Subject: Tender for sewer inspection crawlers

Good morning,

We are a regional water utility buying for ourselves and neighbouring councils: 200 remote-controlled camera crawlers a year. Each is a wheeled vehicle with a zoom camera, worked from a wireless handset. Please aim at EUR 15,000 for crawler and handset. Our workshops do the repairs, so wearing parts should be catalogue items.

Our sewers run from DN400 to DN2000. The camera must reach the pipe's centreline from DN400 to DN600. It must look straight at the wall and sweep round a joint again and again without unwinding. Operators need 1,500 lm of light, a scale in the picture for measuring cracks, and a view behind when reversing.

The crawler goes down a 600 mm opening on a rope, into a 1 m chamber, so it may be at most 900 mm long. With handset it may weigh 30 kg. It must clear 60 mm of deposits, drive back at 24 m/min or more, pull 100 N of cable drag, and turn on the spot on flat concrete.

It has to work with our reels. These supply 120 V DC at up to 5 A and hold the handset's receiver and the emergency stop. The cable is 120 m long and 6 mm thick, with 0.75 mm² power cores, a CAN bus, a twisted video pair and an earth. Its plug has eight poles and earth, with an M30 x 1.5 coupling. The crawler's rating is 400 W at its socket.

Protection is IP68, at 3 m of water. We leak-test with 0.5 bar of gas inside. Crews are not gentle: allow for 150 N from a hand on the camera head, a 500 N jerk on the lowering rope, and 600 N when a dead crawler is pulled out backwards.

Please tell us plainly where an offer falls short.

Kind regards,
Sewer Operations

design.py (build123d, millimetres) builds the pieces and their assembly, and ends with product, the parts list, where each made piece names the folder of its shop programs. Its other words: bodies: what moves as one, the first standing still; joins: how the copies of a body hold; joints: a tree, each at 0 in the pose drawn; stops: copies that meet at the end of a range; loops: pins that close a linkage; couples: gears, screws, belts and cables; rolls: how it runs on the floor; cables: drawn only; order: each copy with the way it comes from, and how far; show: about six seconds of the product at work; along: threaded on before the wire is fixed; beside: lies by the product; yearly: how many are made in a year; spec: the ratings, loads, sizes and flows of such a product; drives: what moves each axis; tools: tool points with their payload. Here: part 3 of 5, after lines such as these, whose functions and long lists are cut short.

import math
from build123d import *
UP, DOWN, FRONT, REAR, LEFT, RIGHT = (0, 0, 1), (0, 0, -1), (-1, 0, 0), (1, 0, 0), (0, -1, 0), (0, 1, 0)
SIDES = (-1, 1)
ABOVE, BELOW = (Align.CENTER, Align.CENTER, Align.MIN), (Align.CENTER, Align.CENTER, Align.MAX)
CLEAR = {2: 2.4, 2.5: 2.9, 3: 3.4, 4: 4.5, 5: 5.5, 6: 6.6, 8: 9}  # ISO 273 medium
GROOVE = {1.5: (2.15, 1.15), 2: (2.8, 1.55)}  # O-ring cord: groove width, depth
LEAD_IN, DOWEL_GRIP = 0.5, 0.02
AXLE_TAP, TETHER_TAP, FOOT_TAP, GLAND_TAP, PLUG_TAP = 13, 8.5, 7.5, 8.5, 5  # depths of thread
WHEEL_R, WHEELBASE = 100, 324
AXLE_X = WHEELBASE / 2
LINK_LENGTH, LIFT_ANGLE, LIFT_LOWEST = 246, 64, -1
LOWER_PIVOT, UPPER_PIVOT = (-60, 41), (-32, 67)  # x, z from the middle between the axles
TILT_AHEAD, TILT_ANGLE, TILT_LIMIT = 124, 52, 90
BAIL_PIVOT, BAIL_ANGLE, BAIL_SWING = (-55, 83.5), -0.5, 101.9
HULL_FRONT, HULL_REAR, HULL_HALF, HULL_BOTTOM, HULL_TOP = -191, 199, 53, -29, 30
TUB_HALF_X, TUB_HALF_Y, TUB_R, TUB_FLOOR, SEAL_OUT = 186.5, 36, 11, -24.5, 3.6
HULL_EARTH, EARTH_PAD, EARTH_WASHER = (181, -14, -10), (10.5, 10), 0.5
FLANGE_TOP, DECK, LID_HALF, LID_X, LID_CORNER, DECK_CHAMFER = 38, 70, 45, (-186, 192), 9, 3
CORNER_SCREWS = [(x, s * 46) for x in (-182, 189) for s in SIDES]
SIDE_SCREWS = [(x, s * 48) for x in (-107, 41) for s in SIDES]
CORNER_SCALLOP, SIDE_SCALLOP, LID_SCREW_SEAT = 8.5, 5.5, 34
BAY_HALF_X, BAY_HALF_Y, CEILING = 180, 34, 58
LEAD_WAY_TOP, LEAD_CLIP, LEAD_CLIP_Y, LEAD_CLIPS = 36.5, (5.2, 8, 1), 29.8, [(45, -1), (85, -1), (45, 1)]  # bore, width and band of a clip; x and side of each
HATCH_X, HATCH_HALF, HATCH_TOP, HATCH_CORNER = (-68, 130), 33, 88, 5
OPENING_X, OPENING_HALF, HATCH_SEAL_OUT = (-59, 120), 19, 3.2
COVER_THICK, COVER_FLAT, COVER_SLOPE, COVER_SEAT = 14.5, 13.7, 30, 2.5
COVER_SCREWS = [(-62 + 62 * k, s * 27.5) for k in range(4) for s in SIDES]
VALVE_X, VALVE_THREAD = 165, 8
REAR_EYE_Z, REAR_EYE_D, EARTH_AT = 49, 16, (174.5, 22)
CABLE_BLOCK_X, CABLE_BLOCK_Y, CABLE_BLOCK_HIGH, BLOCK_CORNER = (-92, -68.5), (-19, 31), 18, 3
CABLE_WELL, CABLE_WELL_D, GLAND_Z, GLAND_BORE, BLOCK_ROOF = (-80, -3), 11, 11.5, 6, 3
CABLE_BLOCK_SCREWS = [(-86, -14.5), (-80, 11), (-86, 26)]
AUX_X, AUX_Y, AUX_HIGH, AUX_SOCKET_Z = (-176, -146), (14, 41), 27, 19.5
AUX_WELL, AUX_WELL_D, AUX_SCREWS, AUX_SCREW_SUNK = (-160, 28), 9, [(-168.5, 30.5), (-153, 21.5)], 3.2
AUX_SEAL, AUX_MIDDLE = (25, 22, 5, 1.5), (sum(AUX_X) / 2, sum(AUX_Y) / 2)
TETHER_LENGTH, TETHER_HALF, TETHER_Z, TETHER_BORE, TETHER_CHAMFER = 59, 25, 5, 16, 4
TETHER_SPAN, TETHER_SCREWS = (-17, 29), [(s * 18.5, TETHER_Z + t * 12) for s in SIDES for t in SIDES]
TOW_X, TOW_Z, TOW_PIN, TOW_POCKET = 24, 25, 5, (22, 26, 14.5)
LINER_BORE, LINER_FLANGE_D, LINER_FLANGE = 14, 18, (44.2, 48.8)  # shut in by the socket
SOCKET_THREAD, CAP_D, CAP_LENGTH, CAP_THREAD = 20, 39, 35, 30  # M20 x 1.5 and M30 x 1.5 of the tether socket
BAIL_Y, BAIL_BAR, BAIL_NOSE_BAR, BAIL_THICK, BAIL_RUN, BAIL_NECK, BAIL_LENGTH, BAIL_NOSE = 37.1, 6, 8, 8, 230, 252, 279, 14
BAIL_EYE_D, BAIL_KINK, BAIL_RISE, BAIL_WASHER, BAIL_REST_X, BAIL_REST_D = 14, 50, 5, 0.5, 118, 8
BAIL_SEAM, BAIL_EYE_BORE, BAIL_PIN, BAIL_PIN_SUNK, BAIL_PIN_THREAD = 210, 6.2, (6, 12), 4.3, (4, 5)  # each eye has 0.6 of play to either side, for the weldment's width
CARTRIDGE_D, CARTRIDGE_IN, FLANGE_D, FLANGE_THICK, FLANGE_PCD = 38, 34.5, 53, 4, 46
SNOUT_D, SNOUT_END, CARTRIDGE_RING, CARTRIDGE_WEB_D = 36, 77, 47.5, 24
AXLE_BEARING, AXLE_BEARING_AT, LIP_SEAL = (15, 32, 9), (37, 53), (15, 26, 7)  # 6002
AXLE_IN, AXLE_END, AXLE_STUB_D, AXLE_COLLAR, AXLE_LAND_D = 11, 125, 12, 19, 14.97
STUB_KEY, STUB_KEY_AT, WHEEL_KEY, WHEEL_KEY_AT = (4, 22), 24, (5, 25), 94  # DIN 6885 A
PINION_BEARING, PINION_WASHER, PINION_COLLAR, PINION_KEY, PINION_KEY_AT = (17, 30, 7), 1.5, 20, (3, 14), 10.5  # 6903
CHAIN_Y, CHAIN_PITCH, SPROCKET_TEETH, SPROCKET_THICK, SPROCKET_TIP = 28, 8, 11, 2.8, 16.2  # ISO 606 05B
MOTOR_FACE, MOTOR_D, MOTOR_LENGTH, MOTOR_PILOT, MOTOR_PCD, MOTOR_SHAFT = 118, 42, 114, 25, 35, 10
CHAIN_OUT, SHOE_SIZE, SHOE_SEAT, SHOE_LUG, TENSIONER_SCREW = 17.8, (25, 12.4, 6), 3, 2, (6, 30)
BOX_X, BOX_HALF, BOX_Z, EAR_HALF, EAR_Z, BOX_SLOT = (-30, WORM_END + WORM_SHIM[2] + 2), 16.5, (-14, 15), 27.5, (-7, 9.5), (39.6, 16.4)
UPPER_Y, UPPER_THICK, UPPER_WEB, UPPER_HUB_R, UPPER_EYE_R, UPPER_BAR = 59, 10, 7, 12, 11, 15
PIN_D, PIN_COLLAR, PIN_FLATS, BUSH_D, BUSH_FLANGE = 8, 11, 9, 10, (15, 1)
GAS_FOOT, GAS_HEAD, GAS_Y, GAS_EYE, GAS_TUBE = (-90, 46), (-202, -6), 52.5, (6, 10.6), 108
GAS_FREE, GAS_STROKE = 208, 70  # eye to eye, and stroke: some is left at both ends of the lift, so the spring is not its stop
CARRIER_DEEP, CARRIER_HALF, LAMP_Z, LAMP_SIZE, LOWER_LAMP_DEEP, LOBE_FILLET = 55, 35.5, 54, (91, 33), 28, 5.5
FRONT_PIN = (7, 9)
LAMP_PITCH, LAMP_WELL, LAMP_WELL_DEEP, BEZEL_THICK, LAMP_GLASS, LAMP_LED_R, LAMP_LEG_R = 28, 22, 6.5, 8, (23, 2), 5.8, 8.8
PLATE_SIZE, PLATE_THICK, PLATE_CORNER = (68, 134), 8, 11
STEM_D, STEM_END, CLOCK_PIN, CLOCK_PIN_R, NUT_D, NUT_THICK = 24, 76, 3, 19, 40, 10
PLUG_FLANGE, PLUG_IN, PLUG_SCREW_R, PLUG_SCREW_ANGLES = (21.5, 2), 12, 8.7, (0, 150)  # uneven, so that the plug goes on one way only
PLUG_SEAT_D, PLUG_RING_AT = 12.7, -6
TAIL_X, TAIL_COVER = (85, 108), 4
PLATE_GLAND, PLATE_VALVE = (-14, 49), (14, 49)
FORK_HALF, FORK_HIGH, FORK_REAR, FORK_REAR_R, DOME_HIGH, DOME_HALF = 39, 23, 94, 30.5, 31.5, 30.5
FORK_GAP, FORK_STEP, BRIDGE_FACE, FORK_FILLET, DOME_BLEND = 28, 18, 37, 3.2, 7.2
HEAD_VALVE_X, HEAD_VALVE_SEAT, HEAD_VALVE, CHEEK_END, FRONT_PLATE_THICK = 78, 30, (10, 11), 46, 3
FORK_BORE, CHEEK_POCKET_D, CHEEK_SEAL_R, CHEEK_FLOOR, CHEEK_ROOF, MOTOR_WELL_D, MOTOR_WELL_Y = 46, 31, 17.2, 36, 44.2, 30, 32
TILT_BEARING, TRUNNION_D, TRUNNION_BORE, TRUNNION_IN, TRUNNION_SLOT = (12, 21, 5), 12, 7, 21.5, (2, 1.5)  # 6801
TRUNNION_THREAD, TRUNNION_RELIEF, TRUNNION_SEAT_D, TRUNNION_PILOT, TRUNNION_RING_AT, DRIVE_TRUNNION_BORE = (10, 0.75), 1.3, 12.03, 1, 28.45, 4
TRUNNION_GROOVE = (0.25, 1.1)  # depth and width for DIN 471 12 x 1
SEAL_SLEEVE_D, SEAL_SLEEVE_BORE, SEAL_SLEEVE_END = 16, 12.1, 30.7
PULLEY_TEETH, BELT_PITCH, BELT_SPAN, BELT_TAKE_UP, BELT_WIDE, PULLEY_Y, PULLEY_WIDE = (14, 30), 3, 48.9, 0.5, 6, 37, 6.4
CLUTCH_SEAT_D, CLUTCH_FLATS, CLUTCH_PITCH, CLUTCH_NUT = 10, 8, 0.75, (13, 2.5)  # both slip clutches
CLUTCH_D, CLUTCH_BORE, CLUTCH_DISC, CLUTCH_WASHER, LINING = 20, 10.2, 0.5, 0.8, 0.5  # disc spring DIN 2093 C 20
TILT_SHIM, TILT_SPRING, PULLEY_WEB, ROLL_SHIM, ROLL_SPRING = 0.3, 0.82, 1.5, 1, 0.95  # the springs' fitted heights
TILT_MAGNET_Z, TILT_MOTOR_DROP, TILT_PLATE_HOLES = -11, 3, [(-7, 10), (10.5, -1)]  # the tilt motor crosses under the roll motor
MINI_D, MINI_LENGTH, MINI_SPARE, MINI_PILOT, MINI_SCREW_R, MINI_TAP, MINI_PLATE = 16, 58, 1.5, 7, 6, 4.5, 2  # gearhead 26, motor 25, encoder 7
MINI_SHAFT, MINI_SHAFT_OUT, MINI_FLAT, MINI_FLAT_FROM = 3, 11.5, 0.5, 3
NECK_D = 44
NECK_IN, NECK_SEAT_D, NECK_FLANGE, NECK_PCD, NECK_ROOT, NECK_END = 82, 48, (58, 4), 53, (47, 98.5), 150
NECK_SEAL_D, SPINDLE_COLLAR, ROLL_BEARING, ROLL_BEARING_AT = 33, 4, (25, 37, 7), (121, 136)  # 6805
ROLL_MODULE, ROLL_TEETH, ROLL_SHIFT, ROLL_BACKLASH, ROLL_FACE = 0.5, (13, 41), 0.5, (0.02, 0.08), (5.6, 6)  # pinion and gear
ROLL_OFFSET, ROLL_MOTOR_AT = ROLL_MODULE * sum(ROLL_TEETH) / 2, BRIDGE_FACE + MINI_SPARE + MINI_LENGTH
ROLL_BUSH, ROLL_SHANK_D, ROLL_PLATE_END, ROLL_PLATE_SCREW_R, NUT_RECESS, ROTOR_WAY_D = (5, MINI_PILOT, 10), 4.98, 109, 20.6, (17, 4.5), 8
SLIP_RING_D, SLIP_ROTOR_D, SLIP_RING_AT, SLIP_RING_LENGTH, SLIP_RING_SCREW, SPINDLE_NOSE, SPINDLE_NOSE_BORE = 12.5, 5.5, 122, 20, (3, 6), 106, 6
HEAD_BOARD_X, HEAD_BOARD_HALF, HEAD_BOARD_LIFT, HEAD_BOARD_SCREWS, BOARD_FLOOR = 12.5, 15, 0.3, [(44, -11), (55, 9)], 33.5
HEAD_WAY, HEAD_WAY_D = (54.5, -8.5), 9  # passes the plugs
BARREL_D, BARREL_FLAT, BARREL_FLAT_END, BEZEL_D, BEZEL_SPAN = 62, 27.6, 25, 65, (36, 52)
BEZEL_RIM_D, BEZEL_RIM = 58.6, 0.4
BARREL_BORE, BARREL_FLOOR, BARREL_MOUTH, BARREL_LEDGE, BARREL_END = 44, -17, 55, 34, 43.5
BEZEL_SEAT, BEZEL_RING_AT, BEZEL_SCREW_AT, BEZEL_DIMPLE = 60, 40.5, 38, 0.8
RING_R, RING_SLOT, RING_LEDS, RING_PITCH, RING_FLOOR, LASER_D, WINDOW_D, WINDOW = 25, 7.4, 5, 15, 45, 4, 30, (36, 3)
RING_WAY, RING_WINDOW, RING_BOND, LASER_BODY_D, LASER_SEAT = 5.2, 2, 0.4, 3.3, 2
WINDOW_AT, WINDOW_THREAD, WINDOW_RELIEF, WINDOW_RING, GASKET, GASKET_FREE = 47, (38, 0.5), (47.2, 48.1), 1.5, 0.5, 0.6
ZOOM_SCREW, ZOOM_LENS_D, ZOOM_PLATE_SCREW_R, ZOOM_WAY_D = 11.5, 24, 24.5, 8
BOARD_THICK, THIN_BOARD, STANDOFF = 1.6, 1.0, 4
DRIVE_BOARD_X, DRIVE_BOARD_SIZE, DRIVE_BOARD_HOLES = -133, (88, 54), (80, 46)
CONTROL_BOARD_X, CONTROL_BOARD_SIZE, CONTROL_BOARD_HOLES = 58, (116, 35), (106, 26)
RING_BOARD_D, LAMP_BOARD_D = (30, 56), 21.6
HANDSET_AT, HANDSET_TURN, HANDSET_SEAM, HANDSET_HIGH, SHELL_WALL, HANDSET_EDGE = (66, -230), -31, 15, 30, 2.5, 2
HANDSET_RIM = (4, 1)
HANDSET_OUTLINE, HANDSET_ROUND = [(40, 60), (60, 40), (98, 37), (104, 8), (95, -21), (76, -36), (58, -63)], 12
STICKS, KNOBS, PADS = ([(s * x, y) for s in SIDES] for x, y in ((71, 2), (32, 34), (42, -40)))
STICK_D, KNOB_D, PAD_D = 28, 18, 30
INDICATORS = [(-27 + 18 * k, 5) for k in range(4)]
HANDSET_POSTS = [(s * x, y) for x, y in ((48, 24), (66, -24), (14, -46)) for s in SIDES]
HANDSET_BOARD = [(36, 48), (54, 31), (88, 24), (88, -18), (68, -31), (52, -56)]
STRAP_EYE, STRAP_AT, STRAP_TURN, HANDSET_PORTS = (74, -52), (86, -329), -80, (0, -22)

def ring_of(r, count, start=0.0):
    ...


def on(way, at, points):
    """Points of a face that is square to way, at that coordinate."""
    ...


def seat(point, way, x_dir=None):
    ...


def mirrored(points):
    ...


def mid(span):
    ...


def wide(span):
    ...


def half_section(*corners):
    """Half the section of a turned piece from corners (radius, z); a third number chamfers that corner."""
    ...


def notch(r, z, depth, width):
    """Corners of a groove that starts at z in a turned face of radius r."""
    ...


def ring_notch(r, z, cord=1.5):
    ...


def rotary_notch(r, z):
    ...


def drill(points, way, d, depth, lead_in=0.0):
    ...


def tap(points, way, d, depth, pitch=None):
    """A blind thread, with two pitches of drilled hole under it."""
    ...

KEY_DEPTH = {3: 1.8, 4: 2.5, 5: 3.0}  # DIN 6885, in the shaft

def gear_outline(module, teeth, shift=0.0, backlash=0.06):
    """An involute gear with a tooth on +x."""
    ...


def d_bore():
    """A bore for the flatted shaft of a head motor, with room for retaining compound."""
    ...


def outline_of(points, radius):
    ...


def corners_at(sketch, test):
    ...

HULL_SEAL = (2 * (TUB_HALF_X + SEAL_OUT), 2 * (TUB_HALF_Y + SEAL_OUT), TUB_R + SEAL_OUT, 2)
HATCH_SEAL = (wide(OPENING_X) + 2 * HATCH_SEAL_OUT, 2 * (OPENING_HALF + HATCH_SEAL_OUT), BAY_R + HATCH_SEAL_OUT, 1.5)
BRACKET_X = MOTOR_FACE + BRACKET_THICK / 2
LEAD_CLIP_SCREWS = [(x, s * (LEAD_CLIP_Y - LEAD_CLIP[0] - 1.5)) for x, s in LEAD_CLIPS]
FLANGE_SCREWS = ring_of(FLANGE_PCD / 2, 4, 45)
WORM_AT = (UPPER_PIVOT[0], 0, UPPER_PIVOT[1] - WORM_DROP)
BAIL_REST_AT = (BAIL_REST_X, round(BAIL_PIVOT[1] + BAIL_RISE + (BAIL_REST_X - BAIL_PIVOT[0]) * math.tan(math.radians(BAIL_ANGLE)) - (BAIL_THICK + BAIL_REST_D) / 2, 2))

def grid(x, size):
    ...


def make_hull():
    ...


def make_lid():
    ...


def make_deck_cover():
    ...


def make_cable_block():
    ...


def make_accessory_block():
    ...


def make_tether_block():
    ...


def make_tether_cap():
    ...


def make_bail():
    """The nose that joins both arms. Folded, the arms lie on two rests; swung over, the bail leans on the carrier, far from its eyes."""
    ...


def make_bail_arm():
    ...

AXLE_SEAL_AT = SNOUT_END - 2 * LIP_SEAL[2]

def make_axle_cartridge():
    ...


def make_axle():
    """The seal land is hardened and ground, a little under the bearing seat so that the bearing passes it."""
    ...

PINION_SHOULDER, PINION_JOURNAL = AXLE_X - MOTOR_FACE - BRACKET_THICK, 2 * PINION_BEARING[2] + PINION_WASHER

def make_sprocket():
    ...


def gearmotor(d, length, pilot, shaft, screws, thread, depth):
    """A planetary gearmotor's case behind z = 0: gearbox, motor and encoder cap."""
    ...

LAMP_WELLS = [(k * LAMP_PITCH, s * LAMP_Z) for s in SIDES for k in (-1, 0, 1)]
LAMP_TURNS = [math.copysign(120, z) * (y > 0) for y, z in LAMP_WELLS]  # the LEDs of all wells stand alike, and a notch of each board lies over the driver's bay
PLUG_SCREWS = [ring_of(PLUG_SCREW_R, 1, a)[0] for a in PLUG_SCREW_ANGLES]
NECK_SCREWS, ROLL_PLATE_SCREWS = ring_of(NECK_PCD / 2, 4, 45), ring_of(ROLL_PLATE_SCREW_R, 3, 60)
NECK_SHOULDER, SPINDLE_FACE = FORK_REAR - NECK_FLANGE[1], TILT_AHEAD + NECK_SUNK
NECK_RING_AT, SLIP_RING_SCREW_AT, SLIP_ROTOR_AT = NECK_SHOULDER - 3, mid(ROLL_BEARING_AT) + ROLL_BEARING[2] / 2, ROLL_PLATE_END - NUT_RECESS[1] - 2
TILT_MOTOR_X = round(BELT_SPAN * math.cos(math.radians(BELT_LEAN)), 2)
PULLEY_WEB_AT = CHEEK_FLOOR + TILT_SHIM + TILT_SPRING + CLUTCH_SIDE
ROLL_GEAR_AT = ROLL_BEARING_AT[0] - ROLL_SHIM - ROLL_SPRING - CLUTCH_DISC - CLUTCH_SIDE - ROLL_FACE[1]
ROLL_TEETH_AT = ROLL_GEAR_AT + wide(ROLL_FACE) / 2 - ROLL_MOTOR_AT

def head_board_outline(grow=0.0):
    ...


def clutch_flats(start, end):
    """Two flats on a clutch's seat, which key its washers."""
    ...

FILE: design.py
def make_roll_spindle():
    r, journal, land, face, nose = STEM_D / 2 - 0.015, ROLL_BEARING[0] / 2, NECK_SEAL_D / 2 - 0.05, SPINDLE_FACE, CLUTCH_SEAT_D / 2 - 0.02
    shoulder, thread, end = ROLL_BEARING_AT[1] + ROLL_BEARING[2], TILT_AHEAD + CARRIER_DEEP + PLATE_THICK - 1, TILT_AHEAD + STEM_END
    with BuildPart() as spindle:
        revolve(half_section((SPINDLE_NOSE_BORE / 2, SPINDLE_NOSE, 0.3), (nose, SPINDLE_NOSE, LEAD_IN), (nose, ROLL_BEARING_AT[0]), (journal, ROLL_BEARING_AT[0], LEAD_IN), (journal, shoulder),
                             (14, shoulder), (14, shoulder + 1), (land, shoulder + 1, LEAD_IN), *rotary_notch(land, shoulder + 3), (land, face - SPINDLE_COLLAR), (NECK_D / 2, face - SPINDLE_COLLAR), (NECK_D / 2, face),
                             (r, face), (r, thread - 3), (r - 1.1, thread - 3), (r - 1.1, thread), (STEM_D / 2, thread), (STEM_D / 2, end, 1.2), (SLIP_RING_D / 2, end), (SLIP_RING_D / 2, SLIP_RING_AT), (SPINDLE_NOSE_BORE / 2, SLIP_RING_AT)), Axis.Z)
        drill([(0, 0, end)], UP, PLUG_SEAT_D, PLUG_IN + 1, LEAD_IN)
        clutch_flats(SPINDLE_NOSE, ROLL_BEARING_AT[0] - ROLL_SHIM)
        drill([(journal, 0, SLIP_RING_SCREW_AT)], REAR, SLIP_RING_SCREW[0], journal)  # between the bearings, a set screw holds the slip ring's stator
        drill([(CLOCK_PIN_R, 0, face)], UP, CLOCK_PIN - DOWEL_GRIP, SPINDLE_COLLAR)
        tap(on(UP, end, PLUG_SCREWS), UP, 2, PLUG_TAP)
    return spindle.part


def make_neck():
    spigot, bore, shoulder, flange = NECK_SEAT_D / 2 - 0.015, ROLL_BEARING[1] / 2, ROLL_BEARING_AT[1] + ROLL_BEARING[2], NECK_FLANGE[0] / 2
    root, root_end = NECK_ROOT[0] / 2, NECK_ROOT[1]
    with BuildPart() as neck:
        revolve(half_section((bore, NECK_IN, 0.3), (spigot, NECK_IN, LEAD_IN), *ring_notch(spigot, NECK_RING_AT), (spigot, NECK_SHOULDER), (flange, NECK_SHOULDER), (flange, FORK_REAR, 0.2), (root, FORK_REAR), (root, root_end, 1.2), (NECK_D / 2, root_end),
                             (NECK_D / 2, NECK_END, 0.3), (NECK_SEAL_D / 2, NECK_END, 1), (NECK_SEAL_D / 2, shoulder), (bore, shoulder), *notch(bore, ROLL_BEARING_AT[0], -1, -1.6)), Axis.Z)
        drill([(ROLL_OFFSET, 0, NECK_IN)], DOWN, MINI_D + 0.5, ROLL_MOTOR_AT + 0.3 - NECK_IN)  # room for the roll motor
        drill(on(UP, FORK_REAR, NECK_SCREWS), UP, CLEAR[2.5], NECK_FLANGE[1])
        tap(on(DOWN, NECK_IN, ROLL_PLATE_SCREWS), DOWN, 2, 3.7)
    return neck.part


def make_bearing_spacer():
    r, length = ROLL_BEARING[1] / 2 - 0.05, wide(ROLL_BEARING_AT) - ROLL_BEARING[2]
    with BuildPart() as spacer:
        revolve(half_section((r - 2.5, 0), (r, 0, 0.3), (r, length, 0.3), (r - 2.5, length)), Axis.Z)
    return spacer.part


def make_roll_gear():
    """It lies between the clutch's linings, set to slip at 1.7 +-0.1 N m: over the drive's peak of 1.5, under the gearhead's 1.89."""
    with BuildPart() as gear:
        extrude(Rot(0, 0, 180 / ROLL_TEETH[1]) * gear_outline(ROLL_MODULE, ROLL_TEETH[1], -ROLL_SHIFT, ROLL_BACKLASH[1]), amount=ROLL_FACE[1], dir=UP)
        drill([(0, 0, 0)], DOWN, CLUTCH_SEAT_D, ROLL_FACE[1], 0.3)
    return gear.part


def make_roll_pinion():
    """Its shank runs in a bush that takes the teeth's side load, so the gearhead gives torque only. z runs from the motor's face."""
    shank = ROLL_SHANK_D / 2
    with BuildPart() as pinion:
        extrude(Pos(0, 0, ROLL_TEETH_AT) * gear_outline(ROLL_MODULE, ROLL_TEETH[0], ROLL_SHIFT, ROLL_BACKLASH[0]), amount=ROLL_FACE[0], dir=UP)
        revolve(half_section((0, MINI_FLAT_FROM), (shank, MINI_FLAT_FROM, LEAD_IN), (shank, ROLL_TEETH_AT), (0, ROLL_TEETH_AT)), Axis.Z)
        extrude(d_bore(), amount=ROLL_TEETH_AT + ROLL_FACE[0], dir=UP, mode=Mode.SUBTRACT)
    return pinion.part


MINI_SCREWS = [(s * MINI_SCREW_R, 0) for s in SIDES]


def make_roll_motor_plate():
    """Its spigot centres it in the bore of the neck's bearings, and one reamed hole takes the motor's pilot and the pinion's bush: so the gears' centres are fixed."""
    spigot, front, (recess, deep) = ROLL_BEARING[1] / 2 - 0.02, NECK_IN - MINI_PLATE, NUT_RECESS
    with BuildPart() as plate:
        revolve(half_section((ROTOR_WAY_D / 2, front, 0.3), (FORK_BORE / 2 - 0.3, front), (FORK_BORE / 2 - 0.3, NECK_IN), (spigot, NECK_IN), (spigot, ROLL_PLATE_END, LEAD_IN),
                             (recess / 2, ROLL_PLATE_END), (recess / 2, ROLL_PLATE_END - deep), (ROTOR_WAY_D / 2, ROLL_PLATE_END - deep)), Axis.Z)
        with BuildSketch(Plane.XY.offset(front)):
            SlotCenterPoint((2 * ROLL_OFFSET, 0), (ROLL_OFFSET, 0), MINI_D + 0.5)
        extrude(amount=ROLL_MOTOR_AT - front, mode=Mode.SUBTRACT)
        drill([(ROLL_OFFSET, 0, ROLL_PLATE_END)], UP, MINI_PILOT, ROLL_PLATE_END - ROLL_MOTOR_AT)
        drill([(ROLL_OFFSET + y, x, ROLL_PLATE_END) for x, y in MINI_SCREWS], UP, CLEAR[2], ROLL_PLATE_END - ROLL_MOTOR_AT)
        with BuildSketch(Plane.XY.offset(front)):
            for x, y in ROLL_PLATE_SCREWS:
                SlotCenterPoint((1.2 * x, 1.2 * y), (x, y), CLEAR[2])
        extrude(amount=MINI_PLATE, mode=Mode.SUBTRACT)
    return plate.part


def make_tilt_motor_plate():
    with BuildPart() as plate:
        with BuildSketch():
            with Locations((0, TILT_MOTOR_DROP)):
                Circle(MOTOR_WELL_D / 2 - BELT_TAKE_UP - 0.1)
            Circle(MINI_PILOT / 2 + 0.05, mode=Mode.SUBTRACT)
            SlotCenterToCenter(2 * MINI_SCREW_R, CLEAR[2], mode=Mode.SUBTRACT)
            with Locations(*TILT_PLATE_HOLES):  # the plate slides to tension the belt
                SlotCenterToCenter(2 * BELT_TAKE_UP, CLEAR[2], mode=Mode.SUBTRACT)
        extrude(amount=MINI_PLATE)
    return plate.part


def make_head_motor():
    with BuildPart() as motor:
        gearmotor(MINI_D, MINI_LENGTH, MINI_PILOT - 0.02, MINI_SHAFT, MINI_SCREWS, 2, MINI_TAP)
    return motor.part


TRUNNION_SHOULDER, DRIVE_TRUNNION_END = BARREL_FLAT - TRUNNION_PILOT, CHEEK_ROOF - 0.4


def trunnion(bore, *outer):
    """Screws into the barrel on a pilot, with locking thread sealant; outer: the corners beyond its bearing."""
    r, (d, pitch), end = TRUNNION_D / 2, TRUNNION_THREAD, outer[-1][1]
    revolve(half_section((bore / 2, TRUNNION_IN, 0.3), (d / 2, TRUNNION_IN, LEAD_IN), *notch(d / 2, TRUNNION_SHOULDER - TRUNNION_RELIEF, 0.65 * pitch, TRUNNION_RELIEF)[:3], (r, TRUNNION_SHOULDER, 0.2),
                         *rotary_notch(r, TRUNNION_RING_AT), *outer, (bore / 2, end, 0.3)), Axis.Z)


def make_drive_trunnion():
    seat_r = CLUTCH_SEAT_D / 2 - 0.02
    with BuildPart() as stub:
        trunnion(DRIVE_TRUNNION_BORE, (TRUNNION_D / 2, CHEEK_FLOOR, 0.3), (seat_r, CHEEK_FLOOR), (seat_r, DRIVE_TRUNNION_END, 0.3))
        clutch_flats(CHEEK_FLOOR + TILT_SHIM, DRIVE_TRUNNION_END)
    return stub.part


def make_wire_trunnion():
    """It is turned in and out by the slot in its end."""
    end = CHEEK_FLOOR + 3.2
    with BuildPart() as stub:
        trunnion(TRUNNION_BORE, *notch(TRUNNION_D / 2, CHEEK_FLOOR, *TRUNNION_GROOVE), (TRUNNION_D / 2, end, 0.3))
        with Locations((0, 0, end)):
            Box(2 * TRUNNION_D, *TRUNNION_SLOT, align=BELOW, mode=Mode.SUBTRACT)
    return stub.part


def make_seal_sleeve():
    """The trunnion's ring runs in it, so that grit wears this and not the fork."""
    bore, r = SEAL_SLEEVE_BORE / 2, SEAL_SLEEVE_D / 2 + 0.015
    with BuildPart() as sleeve:
        revolve(half_section((bore, FORK_GAP), (r, FORK_GAP, 0.3), (r, SEAL_SLEEVE_END), (bore, SEAL_SLEEVE_END, 0.3)), Axis.Z)
    return sleeve.part


def make_barrel():
    r, neck, spigot = BARREL_D / 2, BEZEL_SPAN[0], BEZEL_SEAT / 2 - 0.02
    with BuildPart() as barrel:
        revolve(half_section((0, 0), (r, 0), (r, neck), (spigot, neck), *ring_notch(spigot, BEZEL_RING_AT), (spigot, BARREL_END, 0.3), (0, BARREL_END)), Axis.Z)
        with BuildSketch(Plane.XZ):
            Circle(r)
            Rectangle(r, r, align=(Align.MIN, Align.MAX), mode=Mode.INTERSECT)
        revolve(axis=Axis.Z)
        drill([(0, 0, BARREL_END)], UP, BARREL_MOUTH, BARREL_END - BARREL_LEDGE)
        drill([(0, 0, BARREL_END)], UP, BARREL_BORE, BARREL_END - BARREL_FLOOR)
        with Locations(*((0, s * (BARREL_FLAT + 5), BARREL_FLAT_END) for s in SIDES)):
            Box(BARREL_D, 10, BARREL_D, align=BELOW, mode=Mode.SUBTRACT)
        for s in SIDES:
            drill([(0, s * BARREL_FLAT, 0)], (0, s, 0), TRUNNION_SEAT_D, TRUNNION_PILOT)
            drill([(0, s * BARREL_FLAT, 0)], (0, s, 0), TRUNNION_THREAD[0], 10)
            drill([(0, s * BEZEL_SEAT / 2, BEZEL_SCREW_AT)], (0, s, 0), 2.1, BEZEL_DIMPLE)
        drill([(0, BARREL_FLAT, TILT_MAGNET_Z)], RIGHT, 4.1, 2.3)  # the magnet that homes the tilt is potted here
        tap([(s * ZOOM_PLATE_SCREW_R, 0, BARREL_LEDGE) for s in SIDES], UP, 2, 5)
    return barrel.part


RING_ARCS = [45 + 90 * k for k in range(4)]
RING_ANGLES = [a + (k - (RING_LEDS - 1) / 2) * RING_PITCH for a in RING_ARCS for k in range(RING_LEDS)]
RING_POINTS = [ring_of(RING_R, 1, a)[0] for a in RING_ANGLES]
LASERS = [(0, s * RING_R) for s in SIDES]
WINDOW_LIP = WINDOW_AT + WINDOW[1] + GASKET


def ring_slot(width, angle=0):
    sweep_angle = (RING_LEDS - 1) * RING_PITCH
    with BuildSketch() as slot:
        with BuildLine(mode=Mode.PRIVATE) as path:
            CenterArc((0, 0), RING_R, angle - sweep_angle / 2, sweep_angle)
        SlotArc(path.edge(), width)
    return slot.sketch


def make_bezel():
    """Slides on without turning, so the light ring's lead stays straight; two set screws on the wet side of its O-ring hold and clock it."""
    (rear, face), r, t = BEZEL_SPAN, BEZEL_D / 2, BEZEL_SEAT / 2
    seat_r, thread_r, relief = WINDOW[0] / 2 + 0.1, WINDOW_THREAD[0] / 2, WINDOW_RELIEF
    with BuildPart() as bezel:
        revolve(half_section((t + 0.25, rear, 0.4), (r, rear), (r, face + BEZEL_RIM, 1), (BEZEL_RIM_D / 2 + BEZEL_RIM, face + BEZEL_RIM), (BEZEL_RIM_D / 2, face),
                             (WINDOW_D / 2, face, 0.8), (WINDOW_D / 2, WINDOW_LIP), (seat_r, WINDOW_LIP), (seat_r, relief[1]), (thread_r + 0.1, relief[1]),
                             (thread_r + 0.1, relief[0]), (thread_r, relief[0]), (thread_r, RING_FLOOR), (t, RING_FLOOR), (t, BEZEL_RING_AT - 0.3), (t + 0.25, BEZEL_RING_AT - 1)), Axis.Z)
        for s in SIDES:
            drill([(0, s * r, BEZEL_SCREW_AT)], (0, s, 0), 2, r - t)
        for angle in RING_ARCS:
            extrude(Pos(0, 0, face) * ring_slot(RING_SLOT, angle), amount=RING_WINDOW, dir=DOWN, mode=Mode.SUBTRACT)
        drill(on(UP, face, RING_POINTS), UP, RING_WAY, face - RING_FLOOR)
        drill(on(UP, face, LASERS), UP, LASER_BODY_D + 0.1, face - RING_FLOOR)
        drill(on(UP, face, LASERS), UP, LASER_D + 0.1, LASER_SEAT)
    return bezel.part


def make_ring_window():
    """Water presses it onto its ledge; it is bedded in elastic polyurethane, which takes up its growth with heat."""
    with BuildPart() as window:
        extrude(ring_slot(RING_SLOT - 2 * RING_BOND), amount=RING_WINDOW, dir=UP)
    return window.part


def make_ring_board():
    with BuildPart() as board:
        with BuildSketch():
            Circle(RING_BOARD_D[1] / 2)
            Circle(RING_BOARD_D[0] / 2, mode=Mode.SUBTRACT)
            with Locations(*LASERS):
                Circle(LASER_D / 2 + 0.1, mode=Mode.SUBTRACT)
        extrude(amount=THIN_BOARD)
    return board.part

def make_ring_led():
    with BuildPart() as led:
        revolve(half_section((0, 0), (2.4, 0), (2.4, 2.2), (0, 2.2)), Axis.Z)
        with Locations((0, 0, 2.2)):
            Sphere(2.4, arc_size1=0, align=ABOVE)
    return led.part


ZOOM_SCREWS = [(s * ZOOM_SCREW, t * ZOOM_SCREW) for s in SIDES for t in SIDES]
ZOOM_WAYS = [(0, s * 19.5) for s in SIDES]


def make_camera_plate():
    with BuildPart() as plate:
        with BuildSketch():
            Circle(BARREL_MOUTH / 2 - 0.2)
            Circle(ZOOM_LENS_D / 2 + 0.2, mode=Mode.SUBTRACT)
            with Locations(*ZOOM_WAYS):
                Circle(ZOOM_WAY_D / 2, mode=Mode.SUBTRACT)
            with Locations(*ZOOM_SCREWS, *((s * ZOOM_PLATE_SCREW_R, 0) for s in SIDES)):
                Circle(CLEAR[2] / 2, mode=Mode.SUBTRACT)
        extrude(amount=MINI_PLATE)
    return plate.part


def make_zoom_block():
    with BuildPart() as block:
        with BuildSketch():
            RectangleRounded(30, 30, 4)
        extrude(amount=-48)
        revolve(half_section((0, 0), (ZOOM_LENS_D / 2, 0), (ZOOM_LENS_D / 2, 9.5, 0.5), (10, 9.5), (9, 8), (7, 8), (6, 6.5), (0, 7.5)), Axis.Z)
        drill(on(UP, 0, ZOOM_SCREWS), UP, 2, 4)
    return block.part


PULLEY_R = [t * BELT_PITCH / 2 / math.pi - 0.38 for t in PULLEY_TEETH]


def pulley(r, teeth):
    with BuildSketch() as rim:
        Circle(r)
        with PolarLocations(r - 0.35, teeth):
            Circle(0.85, mode=Mode.SUBTRACT)
    extrude(rim.sketch, amount=PULLEY_WIDE)


def make_motor_pulley():
    with BuildPart() as wheel:
        pulley(PULLEY_R[0], PULLEY_TEETH[0])
        with Locations((0, 0, -0.4), (0, 0, PULLEY_WIDE)):
            Cylinder(PULLEY_R[0] + 1.5, 0.4, align=ABOVE)
        extrude(d_bore(), amount=2 * PULLEY_WIDE, both=True, dir=UP, mode=Mode.SUBTRACT)
    return wheel.part


def make_tilt_pulley():
    """Its web lies between the clutch's linings, set to slip at 1.15 +-0.05 N m: over the drive's peak of 1, under the gearhead's 1.29."""
    with BuildPart() as wheel:
        pulley(PULLEY_R[1], PULLEY_TEETH[1])
        drill([(0, 0, PULLEY_WIDE)], UP, CLUTCH_SEAT_D, PULLEY_WIDE)
        drill([(0, 0, 0)], DOWN, CLUTCH_D + 0.6, PULLEY_WEB_AT - PULLEY_Y)
        drill([(0, 0, PULLEY_WIDE)], UP, CLUTCH_D + 0.6, PULLEY_Y + PULLEY_WIDE - PULLEY_WEB_AT - PULLEY_WEB)
    return wheel.part


def make_tilt_belt():  # its teeth are left off
    with BuildPart() as belt:
        lean = math.asin((PULLEY_R[1] - PULLEY_R[0]) / BELT_SPAN)
        for grow, mode in ((1.2, Mode.ADD), (0, Mode.SUBTRACT)):
            small, large = (r + grow for r in PULLEY_R)
            a, b = Vector(large * math.sin(lean), large * math.cos(lean)), Vector(BELT_SPAN + small * math.sin(lean), small * math.cos(lean))
            with BuildSketch():
                with BuildLine():
                    Line(a, b)
                    ThreePointArc(b, (BELT_SPAN + small, 0), (b.X, -b.Y))
                    Line((b.X, -b.Y), (a.X, -a.Y))
                    ThreePointArc((a.X, -a.Y), (-large, 0), a)
                make_face()
            extrude(amount=BELT_WIDE, dir=UP, mode=mode)
    return belt.part


def plain_board(size, holes, hole_d, thick, centre=0.0):
    with BuildPart() as board:
        with BuildSketch():
            with Locations((centre, 0)):
                RectangleRounded(*size, 3)
            with Locations(*holes):
                Circle(hole_d / 2, mode=Mode.SUBTRACT)
        extrude(amount=thick)
    return board.part


def make_drive_board():
    return plain_board(DRIVE_BOARD_SIZE, grid(0, DRIVE_BOARD_HOLES), 3.2, BOARD_THICK)


def make_control_board():
    return plain_board(CONTROL_BOARD_SIZE, grid(0, CONTROL_BOARD_HOLES), 3.2, BOARD_THICK)


def make_head_board():
    with BuildPart() as board:
        with BuildSketch():
            add(head_board_outline())
            SlotCenterPoint((2 * HEAD_WAY[0] - BELT_SPAN, -2 * HEAD_WAY[1]), (HEAD_WAY[0], -HEAD_WAY[1]), HEAD_WAY_D, mode=Mode.SUBTRACT)
            with Locations(*((x, -z) for x, z in HEAD_BOARD_SCREWS)):
                Circle(1.1, mode=Mode.SUBTRACT)
        extrude(amount=THIN_BOARD)
    return board.part


# ================================================================ handset
def handset_outline(inset=0.0):
    with BuildSketch() as outline:
        add(outline_of(mirrored(HANDSET_OUTLINE[::-1]), HANDSET_ROUND))
        if inset:
            offset(amount=-inset)
    return outline.sketch


def make_handset_base():
    with BuildPart() as base:
        extrude(handset_outline(), amount=HANDSET_SEAM, dir=UP)
        fillet(base.edges().group_by(Axis.Z)[0], HANDSET_EDGE)
        extrude(handset_outline(SHELL_WALL / 2 + 0.2), amount=HANDSET_SEAM + 2, dir=UP)
        extrude(Pos(0, 0, SHELL_WALL) * handset_outline(SHELL_WALL + 0.2), amount=HANDSET_SEAM, dir=UP, mode=Mode.SUBTRACT)
        with Locations(*on(UP, 1, HANDSET_POSTS)):
            Cylinder(4.8, HANDSET_SEAM - 1, align=ABOVE)
        drill(on(DOWN, 0, HANDSET_POSTS), DOWN, CLEAR[3], HANDSET_SEAM)
        drill(on(DOWN, 0, HANDSET_POSTS), DOWN, 6.4, HANDSET_SEAM - 4)
        with Locations((STRAP_EYE[0] - 3, STRAP_EYE[1] + 2, 0)):
            Cylinder(7, 4, align=ABOVE)
        drill([(*STRAP_EYE, 4)], UP, 3.5, 4)
        drill([(HANDSET_PORTS[0], HANDSET_OUTLINE[0][1], 8.5)], RIGHT, 7.2, 4)  # power button
        drill([(HANDSET_PORTS[1], HANDSET_OUTLINE[0][1], 8.5)], RIGHT, 8.2, 4)  # charging socket
    return base.part


def make_handset_top():
    board_top = HANDSET_SEAM + BOARD_THICK
    with BuildPart() as top:
        extrude(Pos(0, 0, HANDSET_SEAM) * handset_outline(), amount=HANDSET_HIGH - HANDSET_SEAM, dir=UP)
        fillet(top.edges().group_by(Axis.Z)[-1], HANDSET_EDGE)
        with BuildSketch(Plane.XY.offset(HANDSET_HIGH)):  # raised rim
            add(handset_outline(HANDSET_EDGE))
            add(handset_outline(HANDSET_EDGE + HANDSET_RIM[0]), mode=Mode.SUBTRACT)
        extrude(amount=HANDSET_RIM[1], dir=UP)
        extrude(handset_outline(SHELL_WALL), amount=HANDSET_HIGH - SHELL_WALL, dir=UP, mode=Mode.SUBTRACT)
        extrude(handset_outline(SHELL_WALL / 2), amount=HANDSET_SEAM + 2.3, dir=UP, mode=Mode.SUBTRACT)
        with Locations(*on(UP, board_top, HANDSET_POSTS)):
            Cylinder(3.4, HANDSET_HIGH - board_top - 1, align=ABOVE)
        drill(on(DOWN, board_top, HANDSET_POSTS), DOWN, 2.3, 9)
        for points, d in ((STICKS, STICK_D), (KNOBS, KNOB_D), (PADS, PAD_D), (INDICATORS, 3)):
            drill(on(UP, HANDSET_HIGH, points), UP, d + 0.6, SHELL_WALL)
    return top.part


def make_handset_board():
    with BuildPart() as board:
        extrude(outline_of(mirrored(HANDSET_BOARD[::-1]), 3), amount=BOARD_THICK, dir=UP)
        drill(on(DOWN, 0, HANDSET_POSTS), DOWN, 3.2, BOARD_THICK)
    return board.part


def make_joystick():
    with BuildPart() as stick:
        Box(17, 17, 9, align=ABOVE)
        revolve(half_section((0, 9), (STICK_D / 2, 9), (STICK_D / 2, 15.5, 1), (9, 17), (6, 22), (3, 24), (3, 29), (7, 30), (7.5, 35, 1.5), (0, 35)), Axis.Z)
    return stick.part


def make_knob():
    with BuildPart() as knob:
        Box(11, 11, 7, align=ABOVE)
        revolve(half_section((0, 7), (3, 7), (3, 10), (KNOB_D / 2, 10), (KNOB_D / 2, 15), (6.5, 17), (6, 26, 1), (0, 26)), Axis.Z)
    return knob.part


def make_direction_pad():
    with BuildPart() as pad:
        Box(12, 12, 8, align=ABOVE)
        revolve(half_section((0, 8), (PAD_D / 2, 8), (PAD_D / 2, 17, 1.2), (5.5, 16), (5, 15), (4.5, 17), (0, 17)), Axis.Z)
    return pad.part


def make_strap():
    with BuildPart() as strap:
        with BuildSketch() as plan:
            Polygon(*mirrored([(12, -232), (12.5, -170), (9, -105), (7, -40), (4, 0)]), align=None)
            fillet(corners_at(plan, lambda x, y: y == -232), 6)
        extrude(amount=3)
        for y, length, width in ((-32, 22, 18), (-98, 36, 23)):
            with BuildSketch():
                with Locations((0, y)):
                    RectangleRounded(width, length, 5)
            extrude(amount=7)
    return strap.part


# ================================================================ standard and catalogue parts
HEAD_D = {2: 3.8, 2.5: 4.5, 3: 5.5, 4: 7, 5: 8.5, 6: 10}
PAN_HEAD = {2: (4, 1.6), 2.5: (5, 2.1), 2.9: (5.5, 2.4), 3: (5.6, 2.4)}
HEX_KEY = {2: 1.5, 2.5: 2, 3: 2.5, 4: 3, 5: 4, 6: 5, 8: 6}


def turned(*corners, socket=None):
    """A plain turned part; socket: (across flats, top, depth) of a hexagon recess."""
    with BuildPart() as part:
        revolve(half_section(*corners), Axis.Z)
        if socket:
            with BuildSketch(Plane.XY.offset(socket[1])):
                RegularPolygon(socket[0] / 2, 6, major_radius=False)
            extrude(amount=-socket[2], mode=Mode.SUBTRACT)
    return part.part


def tube(bore, d, length, z=0.0):
    return turned((bore / 2, z), (d / 2, z), (d / 2, z + length), (bore / 2, z + length))


def cap_screw(d, length):  # ISO 4762
    return turned((0, -length), (d / 2, -length, 0.12 * d), (d / 2, 0), (HEAD_D[d] / 2, 0), (HEAD_D[d] / 2, d, d / 10), (0, d), socket=(HEX_KEY[d], d, 0.55 * d))


def button_screw(d, length):  # ISO 7380
    return turned((0, -length), (d / 2, -length, 0.12 * d), (d / 2, 0), (0.95 * d, 0), (0.95 * d, 0.08 * d), (0.8 * d, 0.3 * d), (0.42 * d, 0.55 * d), (0, 0.55 * d), socket=(0.63 * d, 0.55 * d, 0.35 * d))


def countersunk_screw(d, length):  # ISO 10642
    return turned((0, -length), (d / 2, -length, d / 10), (d / 2, -0.62 * d), (1.12 * d, 0), (0, 0), socket=(0.63 * d, 0, 0.44 * d))


def set_screw(d, length):  # ISO 4026
    return turned((0, -length), (d / 2, -length, 0.12 * d), (d / 2, 0), (0, 0), socket=(d / 2, 0, 0.39 * d))


def pan_screw(d, length):  # ISO 7045, ISO 7049
    head, high = PAN_HEAD[d]
    return turned((0, -length), (d / 2, -length, 0.12 * d), (d / 2, 0), (head / 2, 0), (head / 2, high, 0.4 * d), (0, high))


def shoulder_screw(d, shoulder, thread, length, head=4.5):  # ISO 7379
    r = d / 2 - 0.015
    return turned((0, -length), (thread / 2, -length, 0.5), (thread / 2, 0), (r, 0), (r, shoulder), (d / 2 + 2, shoulder), (d / 2 + 2, shoulder + head, 0.5), (0, shoulder + head), socket=(d / 2, shoulder + head, 0.4 * d))


def dowel(d, length):  # ISO 2338
    return turned((0, 0), (d / 2, 0, d / 10), (d / 2, length, d / 10), (0, length))


def bearing_inner(bore, d, width):
    return tube(bore, bore + 0.32 * (d - bore), width)


def bearing_outer(bore, d, width):
    return turned((bore / 2 + 0.16 * (d - bore) + 0.3, 0), (d / 2, 0, 0.3), (d / 2, width, 0.3), (bore / 2 + 0.16 * (d - bore) + 0.3, width))


def thrust_ring(bore, d, width, outer):  # its balls are left out
    """A ring of an angular contact bearing, which bears the thrust of a shoulder at z = 0."""
    back, front = (bore / 2 + share * (d - bore) + 0.1 * outer for share in (0.3, 0.16))
    return turned((back, 0), (d / 2, 0, 0.3), (d / 2, width, 0.3), (front, width)) if outer else turned((bore / 2, 0), (back, 0), (front, width), (bore / 2, width))


def lip_seal(bore, d, width):  # DIN 3760
    """It seals against what lies on the side of z = 0."""
    lip = bore / 2 - 0.15
    return turned((lip, 0), (bore / 2 + 1, 0), (bore / 2 + 1.5, width - 1.5), (d / 2 - 1.2, width - 1.5), (d / 2 - 1.2, 0), (d / 2, 0), (d / 2, width), (bore / 2 + 0.6, width), (lip, 1.5))


def disc_spring(d, bore, thick, high):  # DIN 2093
    """As fitted: its outer edge stands on z = 0."""
    return turned((d / 2, 0), (d / 2, thick), (bore / 2 + 0.3, high), (bore / 2, high), (bore / 2, high - thick), (d / 2 - 0.3, 0))


def hex_nut(d, across, high):
    with BuildPart() as nut:
        with BuildSketch():
            RegularPolygon(across / 2, 6, major_radius=False)
            Circle(d / 2, mode=Mode.SUBTRACT)
        extrude(amount=high)
    return nut.part


def flanged_bush(length):
    return turned((PIN_D / 2 + 0.02, -BUSH_FLANGE[1]), (BUSH_FLANGE[0] / 2, -BUSH_FLANGE[1]), (BUSH_FLANGE[0] / 2, 0), (BUSH_D / 2, 0), (BUSH_D / 2, length, 0.3), (PIN_D / 2 + 0.02, length))


def o_ring(bore, cord=1.5):
    with BuildPart() as ring:
        Torus((bore + cord) / 2, cord / 2)
    return ring.part


def cord_ring(length, width, radius, cord):
    with BuildPart() as ring:
        with BuildSketch(mode=Mode.PRIVATE) as run:
            SlotOverall(length, width) if width == 2 * radius else RectangleRounded(length, width, radius)
        path = run.sketch.wire()
        with BuildSketch(Plane(origin=path @ 0, z_dir=path % 0)):
            Circle(cord / 2)
        sweep(path=path)
    return ring.part


def clip(bore, d, thick, gap):
    """A retaining ring, open toward +x."""
    with BuildPart() as ring:
        with BuildSketch():
            Circle(d / 2)
            Circle(bore / 2, mode=Mode.SUBTRACT)
            Rectangle(d, gap, align=(Align.MIN, Align.CENTER), mode=Mode.SUBTRACT)
        extrude(amount=thick)
    return ring.part


def parallel_key(width, length):  # DIN 6885 A; lies on x = 0 and stands toward -x
    with BuildPart() as key:
        with BuildSketch(Plane.YZ):
            SlotOverall(length, width - 0.02, rotation=90)
        extrude(amount=-width)
    return key.part


def block(*size, holes=()):
    with BuildPart() as body:
        Box(*size, align=ABOVE)
        if holes:
            drill(on(UP, size[2], holes), UP, CLEAR[3], size[2])
    return body.part


def fitting(thread, length, across, hexagon, body_d, high):
    """A screw-in fitting: thread below z = 0, then a hexagon and a round body."""
    with BuildPart() as part:
        revolve(half_section((0, -length), (thread / 2, -length, 0.5), (thread / 2, 0), (body_d / 2, 0), (body_d / 2, high, 0.8), (0, high)), Axis.Z)
        with BuildSketch():
            RegularPolygon(across / 2, 6, major_radius=False)
            Circle(body_d / 2 - 0.5, mode=Mode.SUBTRACT)
        extrude(amount=hexagon)
    return part.part


def make_earth_lug():  # DIN 46234
    with BuildPart() as lug:
        add(tube(4.3, 8, 0.8))
        with Locations((3, 0, 0)):
            Box(4, 3.5, 0.8, align=(Align.MIN, Align.CENTER, Align.MIN))
        with Locations((9.5, 0, 0)):
            Box(5, 3.5, 3, align=ABOVE)
    return lug.part


def make_lead_clip():
    """A P-clip on z = 0, with its screw on the z axis and its lead along x."""
    (bore, width, band), reach = LEAD_CLIP, LEAD_CLIP_Y - abs(LEAD_CLIP_SCREWS[0][1])
    with BuildPart() as p_clip:
        with BuildSketch(Plane.YZ):
            with Locations((-3.5, 0)):
                Rectangle(reach + 3.5, 2 * band, align=(Align.MIN, Align.MIN))
            with Locations((reach, bore / 2 + band)):
                Circle(bore / 2 + band)
                Circle(bore / 2, mode=Mode.SUBTRACT)
        extrude(amount=width / 2, both=True)
        drill([(0, 0, 0)], DOWN, CLEAR[3], 2 * band)
    return p_clip.part


def make_cable_seal():
    return turned((GLAND_BORE / 2, -7), (5, -7, 0.5), (5, 0), (6, 0), (6, 2, 0.8), (GLAND_BORE / 2, 2))


def make_small_valve():
    return turned((0, -5), (2.5, -5, 0.5), (2.5, 0), (HEAD_VALVE[0] / 2, 0), (HEAD_VALVE[0] / 2, HEAD_VALVE[1], 1.5), (0, HEAD_VALVE[1]))


def make_indicator():
    with BuildPart() as lamp:
        revolve(half_section((0, 0), (2.2, 0), (2.2, 9), (1.5, 9), (1.5, 13.5), (0.8, 14.5), (0, 14.8)), Axis.Z)
    return lamp.part


# ================================================================ places
CHASSIS = Pos(0, 0, WHEEL_R)
CORNERS = [CHASSIS * seat((x, 0, 0), (0, s, 0), UP) for x in (-AXLE_X, AXLE_X) for s in SIDES]  # front left, front right, rear left, rear right
DRIVEN = [CORNERS[0], CORNERS[3]]
ENDS = [CHASSIS, CHASSIS * Rot(0, 0, 180)]  # the front motor drives the left wheels, the rear one the right
MOTORS = [end * seat((-MOTOR_FACE, 0, 0), FRONT, UP) for end in ENDS]
PINIONS = [end * seat((-AXLE_X, 0, 0), REAR, UP) for end in ENDS]
BRACKETS = [end * Pos(-BRACKET_X, 0, 0) for end in ENDS]
LOWER_ARM, UPPER_ARM = (CHASSIS * Pos(x, 0, z) * Rot(0, LIFT_ANGLE, 0) for x, z in (LOWER_PIVOT, UPPER_PIVOT))
SHAFT = UPPER_ARM * seat((0, 0, 0), RIGHT, UP)
UPPER_LINKS = [SHAFT * Pos(0, 0, s * (UPPER_Y + UPPER_THICK / 2)) for s in SIDES]
WORM_WHEEL = CHASSIS * seat((UPPER_PIVOT[0], 0, UPPER_PIVOT[1]), RIGHT, UP)
LIFT_CAPS = [CHASSIS * seat((UPPER_PIVOT[0], 0, UPPER_PIVOT[1]), (0, s, 0), UP) for s in SIDES]
WORM_BOX = CHASSIS * Pos(WORM_AT)
WORM = WORM_BOX * seat((0, 0, 0), REAR, UP)
WORM_ENDS = [WORM * Rot(180, 0, 0), WORM]
LIFT_MOTOR = WORM_BOX * seat((BOX_X[1], 0, 0), FRONT, UP)
COVER, TETHER = CHASSIS * Pos(0, 0, HATCH_TOP), CHASSIS * Pos(HULL_REAR, 0, 0)
ON_DECK = CHASSIS * Pos(0, 0, DECK)
SOCKET = TETHER * seat((TETHER_LENGTH, 0, TETHER_Z), REAR, UP)
DRIVE_BOARD = CHASSIS * seat((DRIVE_BOARD_X, 0, CEILING - STANDOFF), DOWN, REAR)
CONTROL_BOARD = COVER * seat((CONTROL_BOARD_X, 0, -STANDOFF), DOWN, REAR)
BAIL = CHASSIS * Pos(BAIL_PIVOT[0], 0, BAIL_PIVOT[1]) * Rot(0, -BAIL_ANGLE, 0)
EARTHS = [CHASSIS * seat((*EARTH_AT, CEILING), DOWN, LEFT), CHASSIS * seat(HULL_EARTH, UP, RIGHT)]
CLIPS = [CHASSIS * seat((x, y, CEILING), DOWN, FRONT if y > 0 else REAR) for x, y in LEAD_CLIP_SCREWS]
SHOES = [bracket * Pos(0, s * CHAIN_Y, CHAIN_OUT) * Rot(0, 0, 90 - 90 * s) for bracket in BRACKETS for s in SIDES]


def at(place, *point):
    return (place * Pos(*point)).position


def toward(place, way):
    return (place * Pos(*way)).position - place.position


CARRIER = Pos(at(LOWER_ARM, -LINK_LENGTH, 0, 0)) * Pos(-FRONT_PIN[0], 0, -FRONT_PIN[1])
PLATE = CARRIER * Pos(CARRIER_DEEP, 0, 0)
TAIL_LID = CARRIER * Pos(TAIL_X[1], 0, 0)
LAMPS = [CARRIER * seat((0, 0, s * LAMP_Z), FRONT, RIGHT) for s in SIDES]
CLUSTERS = [CARRIER * seat((LAMP_WELL_DEEP, y, z), FRONT, LEFT) * Rot(0, 0, turn) for (y, z), turn in zip(LAMP_WELLS, LAMP_TURNS)]
FORK = CARRIER * Pos(-TILT_AHEAD, 0, 0)
ROLL = FORK * seat((0, 0, 0), REAR, UP)
ROLL_MOTOR = ROLL * Pos(ROLL_OFFSET, 0, ROLL_MOTOR_AT)
TILT_MOTOR = FORK * seat((TILT_MOTOR_X, -MOTOR_WELL_Y, -TILT_MOTOR_DROP), LEFT, REAR)
HEAD_BOARD = FORK * seat((0, BOARD_FLOOR + HEAD_BOARD_LIFT, 0), RIGHT, REAR)
CHEEKS = [FORK * Rot(180, 0, 0), FORK]
BARREL = FORK * Rot(0, TILT_ANGLE, 0) * seat((0, 0, 0), FRONT, UP)
TRUNNIONS = [FORK * Rot(0, TILT_ANGLE, 0) * seat((0, 0, 0), (0, s, 0), UP) for s in SIDES]
SPRING_SIDES = [ROLL * Pos(0, 0, ROLL_GEAR_AT + ROLL_FACE[1]) * Rot(180, 0, 0), TRUNNIONS[0] * Pos(0, 0, PULLEY_WEB_AT)]  # of roll gear and tilt pulley; z runs toward the clutch's nut
NUT_SIDES = [side * Pos(0, 0, web) for side, web in zip(SPRING_SIDES, (ROLL_FACE[1], PULLEY_WEB))]
HANDSET = Pos(*HANDSET_AT) * Rot(0, 0, HANDSET_TURN)
PANEL = HANDSET * Pos(0, 0, HANDSET_SEAM + BOARD_THICK)
STRAP = Pos(*STRAP_AT) * Rot(0, 0, STRAP_TURN)
GAS_FEET = [at(CHASSIS, GAS_FOOT[0], s * GAS_Y, GAS_FOOT[1]) for s in SIDES]
GAS_HEADS = [at(UPPER_ARM, GAS_HEAD[0], s * GAS_Y, GAS_HEAD[1]) for s in SIDES]
GAS_LENGTH, GAS_WAY = (GAS_HEADS[0] - GAS_FEET[0]).length, (GAS_HEADS[0] - GAS_FEET[0]).normalized()
GAS_RESERVE = round(GAS_FREE - GAS_LENGTH, 2)


def fit(part, places, points=((0, 0, 0),), way=UP):
    """Copies of a part at these points of each place, with its z along way."""
    places = places if isinstance(places, list) else [places]
    return [place * (Pos(p) if way == UP else seat(p, way, None if way[2] else UP)) * part for place in places for p in points]


def along(part, places, *heights):
    return fit(part, places, [(0, 0, z) for z in heights])


def back_to_back(part, places, z, width):
    """Two seals from z on: the first keeps the gas in, the second the water out, with grease between them."""
    return [place * spot * part for place in places for spot in (Pos(0, 0, z), Pos(0, 0, z + 2 * width) * Rot(180, 0, 0))]


def both_sides(part, place, y, points, inward=False):
    return [copy for s in SIDES for copy in fit(part, place, on(RIGHT, s * y, points), (0, -s if inward else s, 0))]


if __name__ == "__main__":
    SUNK, SUNK_2, MID_GROOVE = GROOVE[1.5][1] / 2, GROOVE[2][1] / 2, GROOVE[1.5][0] / 2
    lower_pins = [(0, 0), (-LINK_LENGTH, 0)]
    pinion_bearings = (PINION_SHOULDER, PINION_SHOULDER + PINION_JOURNAL - PINION_BEARING[2])
    e_clip = clip(7, 14, 0.9, 5.8)
    assembly = Compound(children=[
        *fit(make_hull(), CHASSIS),  # Hull
        *along(cord_ring(*HULL_SEAL), CHASSIS, HULL_TOP - SUNK_2),  # Hull seal
        *fit(make_lid(), CHASSIS),  # Lid
        *fit(cap_screw(4, 12), CHASSIS, on(UP, LID_SCREW_SEAT, CORNER_SCREWS + SIDE_SCREWS)),  # Lid screw
        *fit(make_deck_cover(), COVER),  # Deck cover
        *fit(cord_ring(*HATCH_SEAL), COVER, [(mid(OPENING_X), 0, -SUNK)]),  # Cover seal
        *fit(cap_screw(3, 8), COVER, on(UP, COVER_SEAT, COVER_SCREWS)),  # Cover screw
        *fit(turned((4.5, -1), (6.5, -1), (6.5, 0), (5.52, 0), (5.52, 11), (5.4, 12), (5.4, 18, 0.4), (4.5, 18)), CHASSIS, [(*CABLE_WELL, CEILING)]),  # Well bush
        *fit(make_cable_block(), ON_DECK),  # Cable block
        *fit(o_ring(CABLE_WELL_D + 2), ON_DECK, [(*CABLE_WELL, SUNK)]),  # Cable block ring
        *fit(button_screw(3, 25), ON_DECK, on(UP, CABLE_BLOCK_HIGH, CABLE_BLOCK_SCREWS)),  # Cable block screw
        *fit(make_cable_seal(), ON_DECK, [(CABLE_BLOCK_X[0], CABLE_WELL[1], GLAND_Z)], FRONT),  # Cable seal
        *fit(make_cable_seal(), PLATE, [(PLATE_THICK, *PLATE_GLAND)], REAR),  # Cable seal
        *fit(make_accessory_block(), ON_DECK),  # Accessory block
        *fit(cord_ring(*AUX_SEAL), ON_DECK, [(*AUX_MIDDLE, SUNK)]),  # Accessory ring
        *fit(cap_screw(3, 16), CHASSIS, on(UP, CEILING + AUX_SCREW_SUNK, AUX_SCREWS), DOWN),  # Accessory screw
        *fit(fitting(8, 6, 12, 3, 12, 20), ON_DECK, [(AUX_X[1], AUX_WELL[1], AUX_SOCKET_Z)], REAR),  # Accessory socket
        *fit(fitting(VALVE_THREAD, 8, 12, 4, 9.5, 12), ON_DECK, [(VALVE_X, 0, 0)]),  # Hull valve
        *fit(turned((0, -12), (REAR_EYE_D / 2, -12, 0.5), (REAR_EYE_D / 2, 0), (10, 0), (10, 4, 0.5), (4, 4), (3, 3), (0, 3)), CHASSIS, [(LID_X[1], 0, REAR_EYE_Z)], REAR),  # Rear camera
        *fit(tube(4.3, 8, EARTH_WASHER), EARTHS),  # Earth washer
        *along(make_earth_lug(), EARTHS, EARTH_WASHER),  # Earth lug
        *along(cap_screw(4, 6), EARTHS, EARTH_WASHER + 0.8),  # Earth screw
        *fit(turned((LINER_BORE / 2, TUB_HALF_X - HULL_REAR), (TETHER_BORE / 2 - 0.1, TUB_HALF_X - HULL_REAR, LEAD_IN), (TETHER_BORE / 2 - 0.1, LINER_FLANGE[0]), (LINER_FLANGE_D / 2, LINER_FLANGE[0]),
                    (LINER_FLANGE_D / 2, LINER_FLANGE[1]), (LINER_BORE / 2, LINER_FLANGE[1])), TETHER, [(0, 0, TETHER_Z)], REAR),  # Tether liner
        *fit(make_tether_block(), TETHER),  # Tether block
        *fit(o_ring(TETHER_BORE + 4), TETHER, [(SUNK, 0, TETHER_Z)], REAR),  # Tether block ring
        *fit(cap_screw(4, 50), TETHER, on(REAR, 43, TETHER_SCREWS), REAR),  # Tether block screw
        *fit(dowel(TOW_PIN, 2 * TETHER_HALF), TETHER, [(TOW_X, -TETHER_HALF, TOW_Z)], RIGHT),  # Tow pin
        *fit(turned((0, -10), (SOCKET_THREAD / 2, -10, 1), (SOCKET_THREAD / 2, 0), (16.5, 0), (16.5, 3), (CAP_THREAD / 2, 3), (CAP_THREAD / 2, 20, 1), (11, 20), (11, 8), (0, 8)), SOCKET),  # Tether socket
        *along(make_tether_cap(), SOCKET, 3),  # Tether cap
        *fit(make_bail(), BAIL),  # Bail
        *fit(make_bail_arm(), BAIL, [(0, s * BAIL_Y, 0) for s in SIDES]),  # Bail arm
        *both_sides(tube(BAIL_PIN[0] + 0.1, 12, BAIL_WASHER), CHASSIS, HATCH_HALF, [BAIL_PIVOT]),  # Bail washer
        *both_sides(shoulder_screw(*BAIL_PIN, *BAIL_PIN_THREAD, 3), CHASSIS, HATCH_HALF - BAIL_PIN_SUNK, [BAIL_PIVOT]),  # Bail screw
        *both_sides(turned((0, -6), (2, -6, 0.5), (2, 0), (BAIL_REST_D / 2, 0), (BAIL_REST_D / 2, 8, 1), (0, 8), socket=(3, 8, 2.5)), CHASSIS, HATCH_HALF, [BAIL_REST_AT]),  # Bail rest
        *fit(make_axle_cartridge(), CORNERS),  # Axle cartridge
        *along(o_ring(35.5), CORNERS, CARTRIDGE_RING + MID_GROOVE),  # Cartridge ring
        *fit(button_screw(4, 10), CORNERS, on(UP, HULL_HALF + FLANGE_THICK, FLANGE_SCREWS)),  # Cartridge screw
        *fit(make_axle(), CORNERS),  # Axle
        *along(bearing_inner(*AXLE_BEARING), CORNERS, *AXLE_BEARING_AT),  # Axle bearing inner
        *along(bearing_outer(*AXLE_BEARING), CORNERS, *AXLE_BEARING_AT),  # Axle bearing outer
        *along(clip(27, 33.7, 1.2, 6), CORNERS, AXLE_BEARING_AT[0] - 1.2),  # Cartridge circlip
        *back_to_back(lip_seal(*LIP_SEAL), CORNERS, AXLE_SEAL_AT, LIP_SEAL[2]),  # Axle seal
        *fit(parallel_key(*STUB_KEY), CORNERS, [(KEY_DEPTH[4] - AXLE_STUB_D / 2, 0, STUB_KEY_AT)]),  # Sprocket key
        *fit(make_sprocket(), CORNERS),  # Sprocket
